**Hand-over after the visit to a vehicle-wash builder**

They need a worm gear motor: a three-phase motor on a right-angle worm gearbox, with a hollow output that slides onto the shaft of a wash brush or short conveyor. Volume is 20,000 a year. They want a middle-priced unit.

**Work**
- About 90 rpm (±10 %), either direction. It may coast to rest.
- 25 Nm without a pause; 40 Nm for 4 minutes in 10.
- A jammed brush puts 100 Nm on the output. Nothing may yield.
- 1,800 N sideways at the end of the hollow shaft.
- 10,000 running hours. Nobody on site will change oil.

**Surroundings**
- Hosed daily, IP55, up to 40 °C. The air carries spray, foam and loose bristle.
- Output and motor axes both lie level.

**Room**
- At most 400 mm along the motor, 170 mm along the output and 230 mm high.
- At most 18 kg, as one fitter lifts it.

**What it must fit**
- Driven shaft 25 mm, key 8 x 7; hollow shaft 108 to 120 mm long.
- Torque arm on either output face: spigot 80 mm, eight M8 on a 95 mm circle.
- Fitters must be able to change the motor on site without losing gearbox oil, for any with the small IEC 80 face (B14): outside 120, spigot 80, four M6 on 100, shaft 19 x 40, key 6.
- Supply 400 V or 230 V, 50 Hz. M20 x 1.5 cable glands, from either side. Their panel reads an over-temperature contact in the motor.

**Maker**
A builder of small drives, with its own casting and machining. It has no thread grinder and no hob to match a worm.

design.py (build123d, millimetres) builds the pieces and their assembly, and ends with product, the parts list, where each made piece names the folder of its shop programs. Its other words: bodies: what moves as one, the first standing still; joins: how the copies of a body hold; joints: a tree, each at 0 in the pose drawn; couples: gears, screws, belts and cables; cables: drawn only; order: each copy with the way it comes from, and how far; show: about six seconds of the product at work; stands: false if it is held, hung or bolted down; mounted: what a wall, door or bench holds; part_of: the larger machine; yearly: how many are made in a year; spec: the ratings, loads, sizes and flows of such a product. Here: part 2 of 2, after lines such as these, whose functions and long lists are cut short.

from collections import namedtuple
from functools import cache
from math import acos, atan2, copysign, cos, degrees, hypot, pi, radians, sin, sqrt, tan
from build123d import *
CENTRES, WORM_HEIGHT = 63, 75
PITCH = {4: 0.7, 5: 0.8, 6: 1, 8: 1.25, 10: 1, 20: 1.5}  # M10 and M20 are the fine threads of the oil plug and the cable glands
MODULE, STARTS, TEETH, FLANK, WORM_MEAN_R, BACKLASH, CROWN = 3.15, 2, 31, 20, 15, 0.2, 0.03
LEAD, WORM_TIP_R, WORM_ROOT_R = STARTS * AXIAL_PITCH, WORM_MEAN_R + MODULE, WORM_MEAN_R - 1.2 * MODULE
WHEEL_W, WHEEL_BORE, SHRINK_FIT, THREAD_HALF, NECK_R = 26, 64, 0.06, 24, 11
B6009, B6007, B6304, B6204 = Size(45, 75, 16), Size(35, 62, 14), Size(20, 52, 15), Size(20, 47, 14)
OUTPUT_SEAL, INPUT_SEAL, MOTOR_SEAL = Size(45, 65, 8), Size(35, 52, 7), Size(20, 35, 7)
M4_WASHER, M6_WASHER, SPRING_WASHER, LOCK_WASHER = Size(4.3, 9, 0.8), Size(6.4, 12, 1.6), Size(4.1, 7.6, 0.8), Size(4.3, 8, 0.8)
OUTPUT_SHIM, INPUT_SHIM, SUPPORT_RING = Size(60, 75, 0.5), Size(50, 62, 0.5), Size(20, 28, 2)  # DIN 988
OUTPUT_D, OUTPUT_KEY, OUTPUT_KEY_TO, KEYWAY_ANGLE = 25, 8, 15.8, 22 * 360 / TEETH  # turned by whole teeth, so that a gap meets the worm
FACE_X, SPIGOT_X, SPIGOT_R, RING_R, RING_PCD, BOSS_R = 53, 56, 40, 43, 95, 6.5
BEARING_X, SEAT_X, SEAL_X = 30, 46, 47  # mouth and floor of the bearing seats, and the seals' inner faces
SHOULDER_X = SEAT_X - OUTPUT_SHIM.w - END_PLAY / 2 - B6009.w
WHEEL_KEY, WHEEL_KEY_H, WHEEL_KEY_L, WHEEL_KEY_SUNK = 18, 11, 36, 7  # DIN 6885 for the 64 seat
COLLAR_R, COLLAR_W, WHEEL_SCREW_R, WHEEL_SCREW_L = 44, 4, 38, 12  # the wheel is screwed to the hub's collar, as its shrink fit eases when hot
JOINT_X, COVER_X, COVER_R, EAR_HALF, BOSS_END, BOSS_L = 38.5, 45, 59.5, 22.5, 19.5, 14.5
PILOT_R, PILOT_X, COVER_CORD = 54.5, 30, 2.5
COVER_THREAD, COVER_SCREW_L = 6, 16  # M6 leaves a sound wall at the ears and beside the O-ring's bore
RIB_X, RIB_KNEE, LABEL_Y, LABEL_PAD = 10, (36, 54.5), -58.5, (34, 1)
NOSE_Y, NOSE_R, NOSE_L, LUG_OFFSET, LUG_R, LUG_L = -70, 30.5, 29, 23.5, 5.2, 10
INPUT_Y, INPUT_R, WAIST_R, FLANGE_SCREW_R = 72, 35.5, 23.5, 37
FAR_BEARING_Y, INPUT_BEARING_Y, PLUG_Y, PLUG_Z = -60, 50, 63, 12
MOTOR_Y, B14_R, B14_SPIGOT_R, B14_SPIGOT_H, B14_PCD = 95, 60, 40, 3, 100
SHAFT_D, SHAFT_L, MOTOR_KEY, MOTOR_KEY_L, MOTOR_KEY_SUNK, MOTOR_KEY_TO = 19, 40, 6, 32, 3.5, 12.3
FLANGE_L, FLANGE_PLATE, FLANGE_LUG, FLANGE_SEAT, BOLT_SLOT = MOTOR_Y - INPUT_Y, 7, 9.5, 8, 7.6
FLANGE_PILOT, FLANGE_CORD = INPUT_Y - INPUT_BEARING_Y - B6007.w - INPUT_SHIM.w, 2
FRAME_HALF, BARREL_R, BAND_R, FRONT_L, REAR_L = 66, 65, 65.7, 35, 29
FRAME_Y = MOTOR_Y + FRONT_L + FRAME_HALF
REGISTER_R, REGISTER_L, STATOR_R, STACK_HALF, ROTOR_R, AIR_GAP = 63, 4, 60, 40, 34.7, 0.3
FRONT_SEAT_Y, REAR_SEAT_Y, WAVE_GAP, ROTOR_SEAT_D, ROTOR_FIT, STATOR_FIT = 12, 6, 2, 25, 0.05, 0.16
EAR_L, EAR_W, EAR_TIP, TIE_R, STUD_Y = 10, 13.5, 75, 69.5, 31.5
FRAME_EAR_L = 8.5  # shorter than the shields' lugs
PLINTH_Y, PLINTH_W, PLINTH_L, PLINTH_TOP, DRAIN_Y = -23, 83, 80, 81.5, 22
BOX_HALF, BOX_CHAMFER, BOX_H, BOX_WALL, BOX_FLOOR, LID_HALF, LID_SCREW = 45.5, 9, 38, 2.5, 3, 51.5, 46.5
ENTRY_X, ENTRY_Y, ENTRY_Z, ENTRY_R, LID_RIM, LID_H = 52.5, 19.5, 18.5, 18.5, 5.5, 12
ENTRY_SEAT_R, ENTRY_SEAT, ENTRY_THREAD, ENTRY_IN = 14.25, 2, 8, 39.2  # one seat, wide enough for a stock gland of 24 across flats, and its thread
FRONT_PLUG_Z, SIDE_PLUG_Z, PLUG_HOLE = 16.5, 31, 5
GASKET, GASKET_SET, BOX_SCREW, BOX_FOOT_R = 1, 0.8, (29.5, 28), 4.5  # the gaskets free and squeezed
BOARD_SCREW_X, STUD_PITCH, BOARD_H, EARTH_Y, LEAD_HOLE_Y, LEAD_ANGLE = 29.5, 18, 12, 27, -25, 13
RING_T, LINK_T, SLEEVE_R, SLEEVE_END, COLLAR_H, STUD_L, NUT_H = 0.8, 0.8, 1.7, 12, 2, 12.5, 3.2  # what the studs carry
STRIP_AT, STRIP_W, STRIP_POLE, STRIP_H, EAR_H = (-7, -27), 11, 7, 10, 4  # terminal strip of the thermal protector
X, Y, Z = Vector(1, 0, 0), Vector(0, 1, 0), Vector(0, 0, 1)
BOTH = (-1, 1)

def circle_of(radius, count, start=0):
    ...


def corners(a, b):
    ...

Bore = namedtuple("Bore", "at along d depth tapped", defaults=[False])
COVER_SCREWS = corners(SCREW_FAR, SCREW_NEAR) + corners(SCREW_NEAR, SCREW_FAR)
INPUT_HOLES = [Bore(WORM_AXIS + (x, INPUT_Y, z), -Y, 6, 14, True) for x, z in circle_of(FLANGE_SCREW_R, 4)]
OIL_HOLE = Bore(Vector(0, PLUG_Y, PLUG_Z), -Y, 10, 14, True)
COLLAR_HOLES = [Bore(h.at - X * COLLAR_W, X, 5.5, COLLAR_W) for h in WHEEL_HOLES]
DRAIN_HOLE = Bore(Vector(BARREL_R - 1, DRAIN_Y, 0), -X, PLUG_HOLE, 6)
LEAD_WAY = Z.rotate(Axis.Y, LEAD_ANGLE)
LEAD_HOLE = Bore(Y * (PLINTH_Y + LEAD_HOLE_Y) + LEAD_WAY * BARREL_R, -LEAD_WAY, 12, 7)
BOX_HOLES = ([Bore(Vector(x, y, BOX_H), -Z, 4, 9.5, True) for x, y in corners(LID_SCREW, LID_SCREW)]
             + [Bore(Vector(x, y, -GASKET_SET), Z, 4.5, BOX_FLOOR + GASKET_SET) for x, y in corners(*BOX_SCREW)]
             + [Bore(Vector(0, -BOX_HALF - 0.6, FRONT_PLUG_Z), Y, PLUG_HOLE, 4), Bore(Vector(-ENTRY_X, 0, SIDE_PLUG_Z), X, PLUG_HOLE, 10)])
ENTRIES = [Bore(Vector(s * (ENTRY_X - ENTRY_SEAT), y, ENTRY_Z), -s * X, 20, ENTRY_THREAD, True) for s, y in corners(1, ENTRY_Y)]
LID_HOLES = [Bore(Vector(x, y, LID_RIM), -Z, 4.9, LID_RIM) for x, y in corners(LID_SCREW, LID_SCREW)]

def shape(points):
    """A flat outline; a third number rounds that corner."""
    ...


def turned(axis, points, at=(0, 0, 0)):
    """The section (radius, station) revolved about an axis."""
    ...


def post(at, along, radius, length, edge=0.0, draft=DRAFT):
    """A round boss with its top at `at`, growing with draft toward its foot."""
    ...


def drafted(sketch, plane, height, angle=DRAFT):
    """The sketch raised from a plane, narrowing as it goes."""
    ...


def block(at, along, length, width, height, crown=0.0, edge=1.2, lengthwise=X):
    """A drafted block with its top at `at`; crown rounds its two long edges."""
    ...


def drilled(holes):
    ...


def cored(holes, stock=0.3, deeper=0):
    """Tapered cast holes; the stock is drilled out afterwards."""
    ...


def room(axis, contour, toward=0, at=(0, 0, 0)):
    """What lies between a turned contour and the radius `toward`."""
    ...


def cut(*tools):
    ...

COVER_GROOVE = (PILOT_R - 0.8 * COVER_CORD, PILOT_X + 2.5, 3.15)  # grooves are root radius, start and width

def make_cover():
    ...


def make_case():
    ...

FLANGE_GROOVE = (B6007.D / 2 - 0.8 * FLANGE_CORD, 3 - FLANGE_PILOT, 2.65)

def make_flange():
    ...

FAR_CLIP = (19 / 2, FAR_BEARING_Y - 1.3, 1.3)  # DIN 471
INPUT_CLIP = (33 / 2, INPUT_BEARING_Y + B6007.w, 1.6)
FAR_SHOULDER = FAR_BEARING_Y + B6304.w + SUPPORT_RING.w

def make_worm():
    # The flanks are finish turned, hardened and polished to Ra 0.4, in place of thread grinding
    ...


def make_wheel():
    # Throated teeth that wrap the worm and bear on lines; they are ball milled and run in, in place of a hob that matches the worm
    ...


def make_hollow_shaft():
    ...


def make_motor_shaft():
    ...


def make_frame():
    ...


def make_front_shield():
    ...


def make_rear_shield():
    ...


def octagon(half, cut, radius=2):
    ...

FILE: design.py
@cache
def box_casting():
    rim = Plane(Z * BOX_H, x_dir=X, z_dir=-Z)
    with BuildPart() as box:
        add(drafted(octagon(BOX_HALF + 1, BOX_CHAMFER + 0.5, 3), rim, BOX_H))
        with BuildSketch(Plane.XY.offset(BOX_H)):
            RectangleRounded(2 * LID_HALF - 0.6, 2 * LID_HALF - 0.6, 4.5)
        extrude(amount=-3)
        with BuildSketch(mode=Mode.PRIVATE) as lugs:
            with Locations(corners(LID_HALF - 7.8, LID_HALF - 7.8)):
                RectangleRounded(15, 15, 4.5)
        add(drafted(lugs.sketch, rim, 7.5))
        # Two entries a side, tapped M20 x 1.5 for EN 62444 glands, each shut by a skin that is knocked out
        for s in BOTH:
            with BuildSketch(Plane.YZ.offset(s * (BOX_HALF - 1.5))):
                with Locations([(y, ENTRY_Z) for y in (-ENTRY_Y, ENTRY_Y)]):
                    Circle(ENTRY_R - 0.3)
                add(shape([(-ENTRY_Y - ENTRY_R + 0.3, ENTRY_Z), (ENTRY_Y + ENTRY_R - 0.3, ENTRY_Z),
                           (ENTRY_Y + ENTRY_R + 0.2, BOX_H), (-ENTRY_Y - ENTRY_R - 0.2, BOX_H)]))
            extrude(amount=s * (ENTRY_X - BOX_HALF + 1.5))
        cut(drafted(octagon(BOX_HALF + 1 - BOX_WALL, BOX_CHAMFER - 0.5, 2.5), rim, BOX_H - BOX_FLOOR))
        with BuildSketch():
            add(octagon(PLINTH_L / 2 - 3.5, 23))
        extrude(amount=BOX_FLOOR, mode=Mode.SUBTRACT)
        add([block((s * (ENTRY_IN + 3.2), y, ENTRY_Z + 12.5), Z, 6.4, 23.4, ENTRY_Z + 11, 11.2, 1) for s, y in corners(1, ENTRY_Y)])
        with BuildSketch(mode=Mode.PRIVATE) as pockets:  # core out the inner bosses from below
            with Locations(corners(ENTRY_IN + 3, ENTRY_Y)):
                SlotOverall(19, 2.5, rotation=90)
        cut(drafted(pockets.sketch, Plane.XY, 5.5, 2))
        cut(*[room(h.along, [(ENTRY_SEAT_R + 0.2, -ENTRY_SEAT), (ENTRY_SEAT_R, 0)], at=h.at) for h in ENTRIES], *cored(ENTRIES, deeper=2))
        # Bare feet stand on the plinth's posts: they set the gasket's squeeze and earth the box
        add([post((x, y, -GASKET_SET), -Z, BOX_FOOT_R, GASKET_SET + 1) for x, y in corners(*BOX_SCREW)])
    return box.part


def make_box():
    with BuildPart() as box:
        add(box_casting())
        cut(*drilled(BOX_HOLES + ENTRIES))
    return box.part


@cache
def make_lid():
    with BuildPart() as lid:
        with BuildSketch():
            RectangleRounded(2 * LID_HALF, 2 * LID_HALF, 4.8)
        extrude(amount=LID_RIM, taper=2)
        fillet(lid.edges().group_by(Axis.Z)[-1], 0.8)
        with BuildSketch(Plane.XY.offset(LID_RIM)):
            add(octagon(BOX_HALF + 2, BOX_CHAMFER + 1, 5))
        extrude(amount=LID_H - LID_RIM, taper=25)
        fillet(lid.edges().group_by(Axis.Z)[-1], 1.5)
        cut(drafted(octagon(BOX_HALF + 0.5, BOX_CHAMFER + 0.5, 5), Plane.XY, LID_H - BOX_WALL, 20), *cored([Bore(Z * LID_H, -Z, 5, 0.4), *LID_HOLES], 0))
    return lid.part


def make_box_gasket():
    with BuildPart() as gasket:
        with BuildSketch():
            RectangleRounded(PLINTH_W, PLINTH_L + 1, 5)
            RectangleRounded(*[2 * (half + BOX_FOOT_R + 0.3) for half in BOX_SCREW], BOX_FOOT_R + 0.3, mode=Mode.SUBTRACT)
        extrude(amount=GASKET)
    return gasket.part


def make_lid_gasket():
    with BuildPart() as gasket:
        with BuildSketch():
            RectangleRounded(2 * LID_HALF - 0.6, 2 * LID_HALF - 0.6, 4.5)
            add(octagon(BOX_HALF + 0.5, BOX_CHAMFER + 0.5), mode=Mode.SUBTRACT)
            with Locations(corners(LID_SCREW, LID_SCREW)):
                Circle(2.25, mode=Mode.SUBTRACT)
        extrude(amount=GASKET)
    return gasket.part


def make_label():
    with BuildPart() as label:
        with BuildSketch():
            RectangleRounded(35, 25, 2)
        extrude(amount=0.2)
    return label.part


# ---- Bought parts, along z
def tube(d, D, w):
    return turned(Z, [(d / 2, 0), (D / 2, 0), (D / 2, w), (d / 2, w)])


def make_bearing(size):
    split, w = (size.d + 0.32 * (size.D - size.d)) / 2, size.w
    race = [(split, 0), (split, 0.3 * w), (split + 2, 0.3 * w), (split + 2, 0.7 * w), (split, 0.7 * w), (split, w)]
    return room(Z, race, size.d / 2), room(Z, [(r + 0.1, z) for r, z in race], size.D / 2)


def make_lip_seal(size):
    r, R, w = size.d / 2, size.D / 2, size.w
    with BuildPart() as seal:
        add(turned(Z, [(r - 0.3, 1.5), (r + 1.5, 0.5), (r + 2, w - 2.5), (R - 2, w - 2.5), (R - 2, 0), (R + 0.1, 0),
                       (R + 0.1, w - 0.5), (R - 0.5, w), (R - 2.5, w), (R - 3, w - 0.5), (r + 4, w - 0.5),
                       (r + 3.5, w), (r + 2.2, w), (r + 1.6, w - 1), (r, w - 0.2), (r + 0.5, w - 2.5)]))
        with Locations((0, 0, w)), PolarLocations(R - 2, 6):
            Box(2.5, 2, 1, mode=Mode.SUBTRACT)
    return seal.part


def make_end_cap():
    R = B6304.D / 2 + 0.25
    return turned(Z, [(0, 4.5), (R - 2.5, 4.5), (R - 2.5, 0), (R, 0), (R, 6.4), (R - 0.6, 7), (R - 2, 7), (R - 2.3, 6.7), (0, 6.7)])


def make_o_ring(bore, cord):
    with BuildPart() as ring:
        Torus((bore + cord) / 2, cord / 2)
    return ring.part


def make_circlip(seat, width, thickness):
    eyes = [(seat[0] + 1.5, s * 3.5) for s in BOTH]
    with BuildPart() as clip:
        with BuildSketch():
            with Locations((-width / 4, 0)):
                Circle(seat[0] + 0.75 * width)
            with Locations(eyes):
                Circle(1.9), Circle(0.9, mode=Mode.SUBTRACT)
            Circle(seat[0], mode=Mode.SUBTRACT)
            Rectangle(40, 3, align=(Align.MIN, Align.CENTER), mode=Mode.SUBTRACT)
        extrude(amount=thickness)
    return clip.part


def make_key(length, width, height):
    with BuildPart() as key:
        with BuildSketch():
            SlotOverall(length, width)
        extrude(amount=height)
    return key.part


def make_screw(d, length, head_d, head_h, drive):
    with BuildPart() as screw:
        add(turned(Z, [(0, -length), (d * 0.4, -length), (d / 2, d * 0.1 - length), (d / 2, 0), (head_d / 2, 0), (head_d / 2, head_h, d / 10), (0, head_h)]))
        if "hexagon" in drive:
            with BuildSketch(Plane.XY.offset(0.8 if "cross" in drive else 0)):
                Circle(head_d)
                RegularPolygon({4: 7, 6: 10}[d] / 2, 6, major_radius=False, mode=Mode.SUBTRACT)
            extrude(amount=head_h, mode=Mode.SUBTRACT)
        if drive != "hexagon":
            with BuildSketch(Plane.XY.offset(head_h)):
                if drive == "socket":
                    RegularPolygon({5: 4, 6: 5, 10: 5}[d] / 2, 6, major_radius=False)
                elif drive == "lobes":
                    Circle(2.8)
                    with PolarLocations(3, 6):
                        Circle(1, mode=Mode.SUBTRACT)
                else:
                    Rectangle(d, 1), Rectangle(1, d)
            extrude(amount=-0.55 * head_h, mode=Mode.SUBTRACT)
    return screw.part


def make_nut(d, flats, height):
    with BuildPart() as nut:
        with BuildSketch():
            RegularPolygon(flats / 2, 6, major_radius=False)
            Circle(d / 2, mode=Mode.SUBTRACT)
        extrude(amount=height)
    return nut.part


def make_plug():
    return turned(Z, [(0, -4.5), (PLUG_HOLE / 2 - 0.4, -4.5), (PLUG_HOLE / 2 + 0.3, -3.5),
                      (PLUG_HOLE / 2 + 0.3, 0), (4.75, 0), (4.75, 2.2, 1.2), (1.7, 2.2), (1.5, -1), (0, -1)])


def make_stator():
    half = [(ROTOR_R + AIR_GAP, STACK_HALF), (39, STACK_HALF), (39, STACK_HALF + 22, 6),
            (55, STACK_HALF + 22, 6), (55, STACK_HALF), (STATOR_R + STATOR_FIT / 2, STACK_HALF)]
    return turned(Z, half + [(p[0], -p[1], *p[2:]) for p in half[::-1]])


def make_rotor():
    half = [(ROTOR_SEAT_D / 2, STACK_HALF), (21, STACK_HALF), (22, STACK_HALF + 9), (32, STACK_HALF + 9), (33.5, STACK_HALF), (ROTOR_R, STACK_HALF)]
    return turned(Z, half + [(r, -z) for r, z in half[::-1]])


# The rear row is U1, V1, W1 and takes the supply; W2, U2, V2 face them
STUDS = [(k * STUD_PITCH, s * STUD_PITCH / 2) for k in (-1, 0, 1) for s in BOTH]
RING_Z = BOARD_H + COLLAR_H
LINK_Z = RING_Z + RING_T + M4_WASHER.w + NUT_H
UPRIGHT = (Align.CENTER, Align.CENTER, Align.MIN)

def make_board():
    """Each stud has a brass collar, so that no contact is clamped through plastic; ribs part the phases."""
    with BuildPart() as board:
        Box(2 * BOARD_SCREW_X + 9, 10, EAR_H, align=UPRIGHT)
        Box(50, 34, BOARD_H, align=UPRIGHT)
        with GridLocations(STUD_PITCH, 0, 2, 1):
            Box(1.5, 34, LINK_Z - 1, align=UPRIGHT)
        with Locations([(x, y, BOARD_H) for x, y in STUDS]):
            Cylinder(4, COLLAR_H, align=UPRIGHT)
            Cylinder(2, COLLAR_H + STUD_L, align=UPRIGHT)
        with Locations((-BOARD_SCREW_X, 0), (BOARD_SCREW_X, 0)):
            Hole(2.25)
    return board.part


def make_strip():
    """Takes the thermal protector's two leads, for the contactor's coil circuit."""
    with BuildPart() as strip:
        Box(2 * STRIP_POLE + 6, STRIP_W, STRIP_H, align=UPRIGHT)
        with Locations((0, 0, STRIP_H)):
            CounterBoreHole(2.25, 4.25, STRIP_H - EAR_H)
        with BuildSketch(Plane.XZ):
            with Locations([(s * STRIP_POLE, STRIP_H - 3) for s in BOTH]):
                Circle(1.25)
        extrude(amount=STRIP_W, both=True, mode=Mode.SUBTRACT)
    return strip.part


def make_link():
    """The three lie along the front row for 400 V in star, or across the rows for 230 V in delta."""
    with BuildPart() as link:
        with BuildSketch():
            SlotCenterToCenter(STUD_PITCH, 8)
            with GridLocations(STUD_PITCH, 0, 2, 1):
                Circle(2.15, mode=Mode.SUBTRACT)
        extrude(amount=LINK_T)
    return link.part


def make_ring_terminal():
    with BuildPart() as terminal:
        add([tube(4.3, 8, RING_T), turned(Y, [(1, 5), (SLEEVE_R, 5), (SLEEVE_R, SLEEVE_END), (1, SLEEVE_END)], Z * SLEEVE_R)])
        with Locations((0, 3, 0)):
            Box(3, 4, RING_T, align=(Align.CENTER, Align.MIN, Align.MIN))
    return terminal.part


def make_grommet():
    neck, wall = LEAD_HOLE.d / 2 + 0.2, BARREL_R - STATOR_R + 0.4
    return turned(Z, [(3.5, 1.5), (neck + 1.3, 1.5, 0.6), (neck + 1.3, 0), (neck, 0),
                      (neck, -wall), (neck + 0.8, -wall), (neck - 0.5, -wall - 1.5), (3.5, -wall - 1.5)])


def pose(at, along, x_dir=None):
    return Plane(at, z_dir=along, x_dir=x_dir).location


WORM = Vector(0, 0, WORM_HEIGHT)
WHEEL = WORM + Z * CENTRES
FRAME = WORM + Y * FRAME_Y
PLINTH = FRAME + (0, PLINTH_Y, PLINTH_TOP)
BOX = PLINTH + Z * GASKET_SET
LID = BOX + Z * (BOX_H + GASKET_SET)
FRONT, REAR = FRAME - Y * FRAME_HALF, FRAME + Y * FRAME_HALF

if __name__ == "__main__":
    output = Location(WHEEL, (KEYWAY_ANGLE, 0, 0))
    big, fixed, far, small = (make_bearing(size) for size in (B6009, B6007, B6304, B6204))
    output_seats = [pose(WHEEL + s * X * SHOULDER_X, s * X) for s in BOTH]
    motor_seats = [pose(FRONT - Y * FRONT_SEAT_Y, -Y), pose(REAR + Y * REAR_SEAT_Y, Y)]
    output_seal, plug, terminal = make_lip_seal(OUTPUT_SEAL), make_plug(), make_ring_terminal()
    cover_screw = make_screw(COVER_THREAD, COVER_SCREW_L, 12, 4.6, "lobes")
    flange_screw, motor_bolt = make_screw(6, 20, 10, 6, "socket"), make_screw(6, 25, 11.5, 4, "hexagon")
    tie_screw, lid_screw, pan_screw = make_screw(5, 20, 8.5, 5, "socket"), make_screw(4, 14, 8, 4, "hexagon, cross"), make_screw(4, 12, 8, 3.1, "cross")
    wheel_screw = make_screw(5, WHEEL_SCREW_L, 8.5, 5, "socket")
    tie_washer, tie_nut, stud_nut = tube(5.3, 9, 1), make_nut(5, 8, 4.7), make_nut(4, 7, NUT_H)
    washer, spring_washer, lock_washer, link = tube(*M4_WASHER), tube(*SPRING_WASHER), tube(*LOCK_WASHER), make_link()
    flange_nut = tube(4, 8.8, M4_WASHER.w) + Pos(Z * M4_WASHER.w) * stud_nut
    bolt_seats = [WORM + (x, INPUT_Y + FLANGE_LUG, z) for x, z in circle_of(B14_PCD / 2, 4, 45)]
    box_seats, earth = [BOX + (x, y, BOX_FLOOR) for x, y in corners(*BOX_SCREW)], PLINTH + Y * EARTH_Y
    spacers = [(x, y, LINK_Z + k * M4_WASHER.w) for k in range(2) for x, y in STUDS if y > 0 or x > 0]  # the supply's lugs go between these
    stud_tops = [PLINTH + (x, y, LINK_Z + LINK_T * (3 if y < 0 <= x else 2)) for x, y in STUDS]
    ties = [(end + (x, s * EAR_L, z), s * Y) for end, s in ((FRONT, -1), (REAR, 1)) for x, z in circle_of(TIE_R, 4)]
    assembly = Compound(children=[
        Location(WHEEL) * make_case(),  # Case-1
        Location(WHEEL, (0, 0, 180)) * make_cover(),  # Cover-1
        *[pose(WHEEL + (-COVER_X, y, z), -X) * cover_screw for y, z in COVER_SCREWS],  # Cover screw
        pose(WHEEL - X * (COVER_GROOVE[1] + COVER_GROOVE[2] / 2), X) * make_o_ring(105, COVER_CORD),  # Cover O-ring-1
        output * make_hollow_shaft(),  # Hollow shaft-1
        output * make_wheel(),  # Worm wheel-1
        output * pose(Y * (WHEEL_BORE / 2 - WHEEL_KEY_SUNK), Y, X) * make_key(WHEEL_KEY_L, WHEEL_KEY, WHEEL_KEY_H),  # Wheel key-1
        *[output * pose(h.at, -X) * wheel_screw for h in COLLAR_HOLES],  # Wheel screw
        *[seat * big[0] for seat in output_seats],  # Output bearing inner
        *[seat * big[1] for seat in output_seats],  # Output bearing outer
        *[pose(WHEEL + s * X * SEAT_X, -s * X) * tube(*OUTPUT_SHIM) for s in BOTH],  # Output shim
        *[pose(WHEEL + s * X * SEAL_X, s * X) * output_seal for s in BOTH],  # Output seal
        Location(WORM) * make_worm(),  # Worm-1
        pose(WORM + Y * INPUT_BEARING_Y, Y) * fixed[0],  # Input bearing inner-1
        pose(WORM + Y * INPUT_BEARING_Y, Y) * fixed[1],  # Input bearing outer-1
        pose(WORM + Y * INPUT_CLIP[1], Y) * make_circlip(INPUT_CLIP, 3.9, 1.5),  # Input circlip-1
        pose(WORM + Y * (INPUT_BEARING_Y + B6007.w), Y) * tube(*INPUT_SHIM),  # Input shim-1
        pose(WORM + Y * FAR_SHOULDER, -Y) * tube(*SUPPORT_RING),  # Support washer-1
        pose(WORM + Y * FAR_BEARING_Y, Y) * far[0],  # Far bearing inner-1
        pose(WORM + Y * FAR_BEARING_Y, Y) * far[1],  # Far bearing outer-1
        pose(WORM + Y * FAR_BEARING_Y, -Y) * make_circlip(FAR_CLIP, 2.6, 1.2),  # Far circlip-1
        pose(WORM + Y * (NOSE_Y + 7), -Y) * make_end_cap(),  # End cap-1
        Location(WORM + Y * INPUT_Y) * make_flange(),  # Motor flange-1
        pose(WORM + Y * (INPUT_Y + FLANGE_GROOVE[1] + FLANGE_GROOVE[2] / 2), Y) * make_o_ring(58, FLANGE_CORD),  # Flange O-ring-1
        pose(WORM + Y * (INPUT_Y - 2), Y) * make_lip_seal(INPUT_SEAL),  # Input seal-1
        *[pose(WHEEL + h.at + Y * FLANGE_SEAT, Y) * flange_screw for h in INPUT_HOLES],  # Flange screw
        pose(WHEEL + OIL_HOLE.at, Y) * make_screw(10, 8, 14, 3, "socket"),  # Oil plug-1
        pose(WHEEL + (-1, LABEL_Y, 0.5), -Y, X) * make_label(),  # Label-1
        *[pose(at, -Y) * tube(*M6_WASHER) for at in bolt_seats],  # Motor washer
        *[pose(at - Y * M6_WASHER.w, -Y) * motor_bolt for at in bolt_seats],  # Motor bolt
        Location(FRAME) * make_frame(),  # Frame-1
        Location(FRONT, (0, 0, 180)) * make_front_shield(),  # Front shield-1
        Location(REAR) * make_rear_shield(),  # Rear shield-1
        *[pose(at + way, way) * tie_screw for at, way in ties[:4]],  # Front screw
        *[pose(at + way, way) * make_screw(5, 30, 8.5, 5, "socket") for at, way in ties[4:]],  # Rear screw
        *[pose(at, way) * tie_washer for at, way in ties],  # Shield washer
        *[pose(REAR + (x, -FRAME_EAR_L, z), -Y, Vector(z, 0, -x)) * tie_nut for x, z in circle_of(TIE_R, 4)],  # Shield nut
        pose(FRAME, Y) * make_stator(),  # Stator-1
        pose(FRAME + LEAD_HOLE.at, LEAD_WAY) * make_grommet(),  # Lead grommet-1
        pose(FRAME, Y) * make_rotor(),  # Rotor-1
        Location(WORM + Y * MOTOR_Y) * make_motor_shaft(),  # Motor shaft-1
        pose(WORM + (0, MOTOR_Y - SHAFT_L / 2, SHAFT_D / 2 - MOTOR_KEY_SUNK), Z, Y) * make_key(MOTOR_KEY_L, MOTOR_KEY, MOTOR_KEY),  # Motor key-1
        *[seat * small[0] for seat in motor_seats],  # Motor bearing inner
        *[seat * small[1] for seat in motor_seats],  # Motor bearing outer
        pose(REAR + Y * (REAR_SEAT_Y + B6204.w), Y) * tube(39, 46.5, WAVE_GAP),  # Wave washer-1
        pose(FRONT - Y * (FRONT_L - MOTOR_SEAL.w), -Y) * make_lip_seal(MOTOR_SEAL),  # Motor seal-1
        Location(PLINTH - Z * (GASKET - GASKET_SET) / 2) * make_box_gasket(),  # Box gasket-1
        Location(BOX) * make_box(),  # Terminal box-1
        *[Location(at) * lock_washer for at in (*box_seats, earth)],  # Lock washer
        *[Location(at + Z * LOCK_WASHER.w) * pan_screw for at in box_seats],  # Box screw
        Location(PLINTH) * make_board(),  # Terminal board-1
        Location(PLINTH + STRIP_AT) * make_strip(),  # Terminal strip-1
        *[Location(PLINTH + (x, y, EAR_H)) * pan_screw for x, y in ((-BOARD_SCREW_X, 0), (BOARD_SCREW_X, 0), STRIP_AT)],  # Board screw
        *[Location(PLINTH + (x, y, RING_Z), (0, 0, 180 * (y < 0))) * terminal for x, y in STUDS],  # Ring terminal
        *[Location(PLINTH + (x, y, RING_Z + RING_T)) * flange_nut for x, y in STUDS],  # Lead nut
        *[Location(PLINTH + at) * washer for at in spacers],  # Terminal washer
        *[Location(PLINTH + (s * STUD_PITCH / 2, -STUD_PITCH / 2, LINK_Z + k * LINK_T)) * link for k, s in enumerate((-1, -1, 1))],  # Link
        *[Location(at) * spring_washer for at in (*stud_tops, earth + Z * (LOCK_WASHER.w + M4_WASHER.w))],  # Spring washer
        *[Location(at + Z * SPRING_WASHER.w) * stud_nut for at in stud_tops],  # Terminal nut
        Location(earth + Z * LOCK_WASHER.w) * washer,  # Earth washer-1
        Location(earth + Z * (LOCK_WASHER.w + M4_WASHER.w + SPRING_WASHER.w)) * pan_screw,  # Earth screw-1
        Location(LID - Z * (GASKET + GASKET_SET) / 2) * make_lid_gasket(),  # Lid gasket-1
        Location(LID) * make_lid(),  # Lid-1
        *[Location(LID + h.at) * lid_screw for h in LID_HOLES],  # Lid screw
        *[pose(BOX + h.at, -h.along) * plug for h in BOX_HOLES[-2:]],  # Blanking plug
        pose(FRONT + (-DRAIN_HOLE.at.X, -DRAIN_Y, 0), -X) * plug,  # Blanking plug-3
    ])

BLUE = "#0c4596 paint"


def copies(name, count):
    return [f"{name}-{k + 1}" for k in range(count)]


def cast(folder):
    return {"folder": folder, "material": "aluminium A380", "finish": BLUE}


def bought(name, material, finish, **more):
    return {"bought": name, "material": material, "finish": finish, **more}


def screw(name, d, length, material="bolt steel 23MnB4", finish="zinc steel"):
    return bought(name, material, finish, threads=[{"male": True, "d": d, "pitch": PITCH[d], "from": [0, 0, 0], "to": [0, 0, -length]}])


def put(names, way, travel, **more):
    return {"put": [names] if isinstance(names, str) else names, "from": way, "travel": travel, **more}


def rings(name, k=1):
    return [f"{name} bearing inner-{k}", f"{name} bearing outer-{k}"]


def lead(k, x, y):
    """A winding lead from the end turns, through the grommet, into its ring terminal; those of the rear row arch over the studs."""
    mouth = FRAME + LEAD_HOLE.at + Vector(*circle_of(2.3, len(STUDS))[k]).rotate(Axis.Y, LEAD_ANGLE)
    out = Y if y > 0 else -Y
    arch = [["housing", PLINTH + (x + 6, at, RING_Z + STUD_L + 2), Y] for at in (-12, 20) if y > 0]
    return {"d": 2, "finish": ("brown", "black", "grey")[k // 2 - (y < 0)] + " plastic",
            "through": [["housing", mouth - LEAD_WAY * 10, LEAD_WAY], ["housing", mouth + LEAD_WAY * 24, LEAD_WAY], *arch,
                        ["housing", PLINTH + (x, y, RING_Z + SLEEVE_R) + out * SLEEVE_END, -out]]}


def protector_lead(s):
    """Goes into the strip from the board's side before the strip is screwed down; the open side is the installer's."""
    mouth, back = FRAME + LEAD_HOLE.at + Y * s * 0.6, PLINTH + STRIP_AT + (0, STRIP_W / 2, STRIP_H - 3)
    pole = back + X * s * STRIP_POLE
    return {"d": 1.2, "finish": "white plastic", "through": [["housing", mouth - LEAD_WAY * 10, LEAD_WAY], ["housing", mouth + LEAD_WAY * 18, LEAD_WAY],
                                                             ["housing", back + (2 * STRIP_POLE + 2, 3.6, s - 1.5), -X],
                                                             ["housing", pole + (3.6, 3.6, s - 1), -X], ["housing", pole, -Y]]}


product = {
    "name": "Worm gear motor",
    "yearly": 20000,
    "pieces": {
        "Case": cast("case"), "Cover": cast("cover"), "Motor flange": cast("flange"), "Frame": cast("frame"), "Front shield": cast("front_shield"),
        "Rear shield": cast("rear_shield"), "Terminal box": cast("box"), "Lid": cast("lid"),
        "Worm": {"folder": "worm", "material": "case-hardening steel 16MnCr5", "finish": "steel"},
        "Worm wheel": {"folder": "wheel", "material": "phosphor bronze", "finish": "bronze"},
        "Hollow shaft": {"folder": "hollow_shaft", "material": "cast iron", "finish": "blackened steel"},
        "Motor shaft": {"folder": "motor_shaft", "material": "steel C45", "finish": "steel"},
        "Box gasket": {"folder": "box_gasket", "material": "rubber NBR", "finish": "black rubber"},
        "Lid gasket": {"folder": "lid_gasket", "material": "rubber NBR", "finish": "black rubber"},
        "Label": {"folder": "label", "material": "PET", "finish": "white plastic"},
        "Stator": bought("wound motor stator 230/400 V 550 W S3 40 %, three-phase, 4 poles, class F, with 130 C thermal protector", "steel", "copper", grams=4600),
        "Rotor": bought("cage rotor for a 70 mm bore, 80 long, 1400 rpm", "steel", "steel", grams=2000),
        **{f"{name} bearing {ring}": bought(sold, "bearing steel 100Cr6", "steel") for ring in ("inner", "outer")
           for name, sold in (("Output", "ball bearing 6009, 45x75x16"), ("Input", "ball bearing 6007, 35x62x14"), ("Far", "ball bearing 6304, 20x52x15"))},
        **{f"Motor bearing {ring}": {"bought": "BEARING 6204"} for ring in ("inner", "outer")},
        **{f"{name} shim": bought("shim ring DIN 988 {}x{}x{}, thickness picked at assembly".format(*size), "steel DC01", "steel")
           for name, size in (("Output", OUTPUT_SHIM), ("Input", INPUT_SHIM))},
        "Support washer": bought("support washer DIN 988 S {}x{}x{}".format(*SUPPORT_RING), "spring steel", "steel"),
        **{f"{name} seal": bought("radial shaft seal DIN 3760 {}x{}x{} NBR".format(*size), "rubber NBR", "black rubber")
           for name, size in (("Output", OUTPUT_SEAL), ("Input", INPUT_SEAL), ("Motor", MOTOR_SEAL))},
        "End cap": bought("sealing end cap 52x7 NBR", "rubber NBR", "black rubber"),
        "Blanking plug": bought("rubber blanking plug for a 5 mm hole", "rubber EPDM", "black rubber"),
        "Cover O-ring": {"bought": "ORING 105x2.5", "material": "rubber NBR"}, "Flange O-ring": {"bought": "ORING 58x2", "material": "rubber NBR"},
        "Input circlip": bought("circlip DIN 471 35x1.5", "spring steel", "blackened steel", flexible=True),
        "Far circlip": bought("circlip DIN 471 20x1.2", "spring steel", "blackened steel", flexible=True),
        "Wave washer": bought("wave spring washer for a 47 mm bearing seat, 3.5 free, drawn as fitted", "spring steel", "blackened steel"),
        "Wheel key": bought("parallel key DIN 6885 A 18x11x36", "steel C45", "steel"),
        "Motor key": bought("parallel key DIN 6885 A 6x6x32", "steel C45", "steel"),
        "Cover screw": screw("hexalobular screw ISO 14583 M6x16 8.8, T30, with thread lock", COVER_THREAD, COVER_SCREW_L),
        "Oil plug": screw("screw plug DIN 908 M10x1 with bonded seal", 10, 8),
        "Lid screw": screw("hexagon screw with serrated collar and cross recess M4x14 A2", 4, 14, "stainless steel 304", "stainless steel"),
        # Wheel screws, flange screws, motor bolts and shield screws go in with thread lock, which their names leave out
        "Wheel screw": {"bought": "ISO4762 M5x12"},
        "Flange screw": {"bought": "ISO4762 M6x20"}, "Motor bolt": {"bought": "ISO4017 M6x25", "finish": "zinc steel"},
        "Motor washer": {"bought": "ISO7089 M6"},
        "Front screw": {"bought": "ISO4762 M5x20", "finish": "stainless steel"}, "Rear screw": {"bought": "ISO4762 M5x30", "finish": "stainless steel"},
        "Shield washer": bought("washer ISO 7092 5 A2", "stainless steel 304", "stainless steel"),
        "Shield nut": {"bought": "ISO4032 M5", "finish": "stainless steel"},
        "Box screw": {"bought": "ISO7045 M4x12"}, "Board screw": {"bought": "ISO7045 M4x12"},
        "Earth screw": {"bought": "ISO7045 M4x12"}, "Earth washer": {"bought": "ISO7089 M4"},
        "Lock washer": bought("serrated lock washer DIN 6798 A 4.3", "spring steel", "zinc steel"),
        "Spring washer": bought("spring lock washer DIN 128 A 4", "spring steel", "zinc steel"),
        "Terminal strip": bought("two-pole screw terminal strip, 250 V", "PA6", "white plastic"),
        "Terminal board": bought("motor terminal board with six M4 studs, 500 V", "bakelite", "ivory plastic",
                                 threads=[{"male": True, "d": 4, "pitch": PITCH[4], "from": [x, y, RING_Z], "to": [x, y, RING_Z + STUD_L]} for x, y in STUDS]),
        "Ring terminal": bought("crimp ring terminal M4 for 0.75 mm2", "copper", "tin"),
        "Lead grommet": bought("rubber grommet for a 12 mm hole in a 5 mm wall", "rubber EPDM", "black rubber"),
        "Link": bought("link for two M4 studs at 18 mm", "brass C260", "brass"), "Terminal washer": {"bought": "ISO7089 M4", "finish": "brass"},
        "Lead nut": bought("hexagon flange nut M4, 4 high", "brass C260", "brass",
                           threads=[{"male": False, "d": 4, "pitch": PITCH[4], "from": [0, 0, 0], "to": [0, 0, M4_WASHER.w + NUT_H]}]),
        "Terminal nut": {"bought": "ISO4032 M4", "finish": "brass"},
    },
    "bodies": {
        "housing": ["Case-1"],
        "worm": ["Worm-1", "Input bearing inner-1", "Far bearing inner-1", "Input circlip-1", "Far circlip-1", "Support washer-1",
                 "Motor shaft-1", "Motor key-1", "Rotor-1", *copies("Motor bearing inner", 2)],
        "wheel": ["Hollow shaft-1", "Worm wheel-1", "Wheel key-1", *copies("Wheel screw", 4), *copies("Output bearing inner", 2)],
    },
    "joins": [[a, b, "press"] for a, b in (
        ("Worm wheel-1", "Hollow shaft-1"), ("Output bearing inner-1", "Hollow shaft-1"),
        ("Output bearing inner-2", "Hollow shaft-1"), ("Input bearing inner-1", "Worm-1"), ("Far bearing inner-1", "Worm-1"),
        ("Output seal-1", "Cover-1"), ("Output seal-2", "Case-1"),
        ("Input seal-1", "Motor flange-1"), ("End cap-1", "Case-1"), ("Motor seal-1", "Front shield-1"),
        ("Stator-1", "Frame-1"), ("Rotor-1", "Motor shaft-1"), ("Motor bearing inner-1", "Motor shaft-1"), ("Motor bearing inner-2", "Motor shaft-1"),
        ("Blanking plug-1", "Terminal box-1"), ("Blanking plug-2", "Terminal box-1"), ("Blanking plug-3", "Front shield-1"),
        ("Lead grommet-1", "Frame-1"))]
    + [["Input circlip-1", "Worm-1", "snap"], ["Far circlip-1", "Worm-1", "snap"], ["Label-1", "Case-1", "glue"]],
    "joints": [{"name": "motor", "type": "hinge", "on": "housing", "moves": "worm", "at": WORM, "axis": Y},
               {"name": "output", "type": "hinge", "on": "housing", "moves": "wheel", "at": WHEEL, "axis": X}],

    "couples": [{"follows": "output", "drive": "motor", "ratio": -STARTS / TEETH, "between": ["Worm wheel-1", "Worm-1"]}],
    # Supply cable with its earth core, gland, fuses and contactor belong to the installation and are left out
    "cables": [*[lead(k, x, y) for k, (x, y) in enumerate(STUDS)], *map(protector_lead, BOTH)],
    "order": [
        {"put": ["Case-1"]}, put("Output shim-2", -X, 110),
        {"group": "wheel", "steps": [{"put": ["Hollow shaft-1"]}, put("Wheel key-1", Y.rotate(Axis.X, KEYWAY_ANGLE), 25),
                                     put("Worm wheel-1", X, 75), put(copies("Wheel screw", 4), -X, 55),
                                     put(rings("Output", 1), -X, 30), put(rings("Output", 2), X, 30)]},
        put("@wheel", -X, 105),
        {"group": "cover", "steps": [{"put": ["Cover-1"]}, put("Output shim-1", X, 25), put("Cover O-ring-1", X, 10)]},
        put("@cover", -X, 35), put(copies("Cover screw", 8), -X, 30), put("Output seal-1", -X, 15), put("Output seal-2", X, 15),
        {"group": "worm", "steps": [{"put": ["Worm-1"]}, put(rings("Input"), Y, 50), put("Input circlip-1", Y, 35)]},
        put("@worm", Y, 145, lead=LEAD, at=WORM), put("Input shim-1", Y, 35),
        {"group": "flange", "steps": [{"put": ["Motor flange-1"]}, put("Flange O-ring-1", -Y, 10), put("Input seal-1", Y, 30)]},
        put("@flange", Y, 35), put(copies("Flange screw", 4), Y, 40),
        put("Support washer-1", -Y, 35), put(rings("Far"), -Y, 35), put("Far circlip-1", -Y, 20), put("End cap-1", -Y, 15),
        # 0.3 litre of synthetic oil VG 320 goes in before the plug, after the gears are run in and flushed; it is no piece here
        put("Oil plug-1", Y, 15), put("Label-1", -Y, 15),
        {"group": "motor", "steps": [
            {"put": ["Frame-1"]}, put("Stator-1", -Y, 140), put("Lead grommet-1", LEAD_WAY, 30),
            {"group": "rotor", "steps": [{"put": ["Motor shaft-1"]}, put("Rotor-1", -Y, 200), put(rings("Motor", 1), -Y, 70),
                                         put(rings("Motor", 2), Y, 20)]},
            # Both shields go on with sealing compound on their registers, which is no piece here
            put("@rotor", -Y, 230), put("Front shield-1", -Y, 85),
            {"group": "rear", "steps": [{"put": ["Rear shield-1"]}, put("Wave washer-1", -Y, 30)]}, put("@rear", Y, 30),
            put(copies("Shield washer", 8)[:4], -Y, 30), put(copies("Front screw", 4), -Y, 45), put(copies("Shield washer", 8)[4:], Y, 25),
            *[put(f"Shield nut-{k + 1}", (x, 0, z), 15) for k, (x, z) in enumerate(circle_of(1, 4))], put(copies("Rear screw", 4), Y, 50),
            put("Motor seal-1", -Y, 55), put("Motor key-1", Z, 10), put("Blanking plug-3", -X, 15),
            put("Box gasket-1", Z, 10), put("Terminal box-1", Z, 20), put(copies("Lock washer", 5), Z, 45), put(copies("Box screw", 4), Z, 50),
            put(["Terminal board-1", "Terminal strip-1"], Z, 45), put(copies("Board screw", 3), Z, 50),
            *[put(layer, Z, 45) for layer in (
                copies("Ring terminal", 6), copies("Lead nut", 6), copies("Terminal washer", 4), copies("Terminal washer", 8)[4:],
                *copies("Link", 3), "Earth washer-1", copies("Spring washer", 7), copies("Terminal nut", 6))],
            put("Earth screw-1", Z, 50),
            put("Blanking plug-1", -Y, 10), put("Blanking plug-2", -X, 10),
            put("Lid gasket-1", Z, 10), put("Lid-1", Z, 15), put(copies("Lid screw", 4), Z, 20)]},
        put("@motor", Y, 50),
        *[{"group": bolt, "steps": [{"put": [bolt]}, put(bolt.replace("bolt", "washer"), Y, 30)]} for bolt in copies("Motor bolt", 4)],
        *[{"put": [f"@Motor bolt-{k + 1}"], "path": [[0, -10.2, 0], [x, 0, z]]} for k, (x, z) in enumerate(circle_of(35, 4, 45))],
    ],
    "show": [{"move": {"motor": 360 * TEETH / STARTS}, "seconds": 6, "steady": True}],
    # It hangs on the driven shaft, with a torque arm on either face
    "stands": False, "mounted": ["Case-1"], "part_of": "conveyor",
    # Without a fan the motor gives 550 W (48 Nm at 90 rpm) for 4 minutes in 10, and 370 W (32 Nm) without a pause; 120 Nm is the gearbox's rating
    "spec": {"volts": 400, "watts": 550, "duty": "S3 40 %; S1 at 370 W", "ip": 55, "rpm": 1400,
             "loads": [{"joint": "output", "newton_metres": 120}, {"on": "Hollow shaft-1", "newtons": 2080, "way": [0, 0, -1], "at": WHEEL - X * SPIGOT_X}],
             "mates": [["Cover-1", "PCD 95"], ["Case-1", "PCD 95"], ["Terminal box-1", "M20x1.5"]]},
}
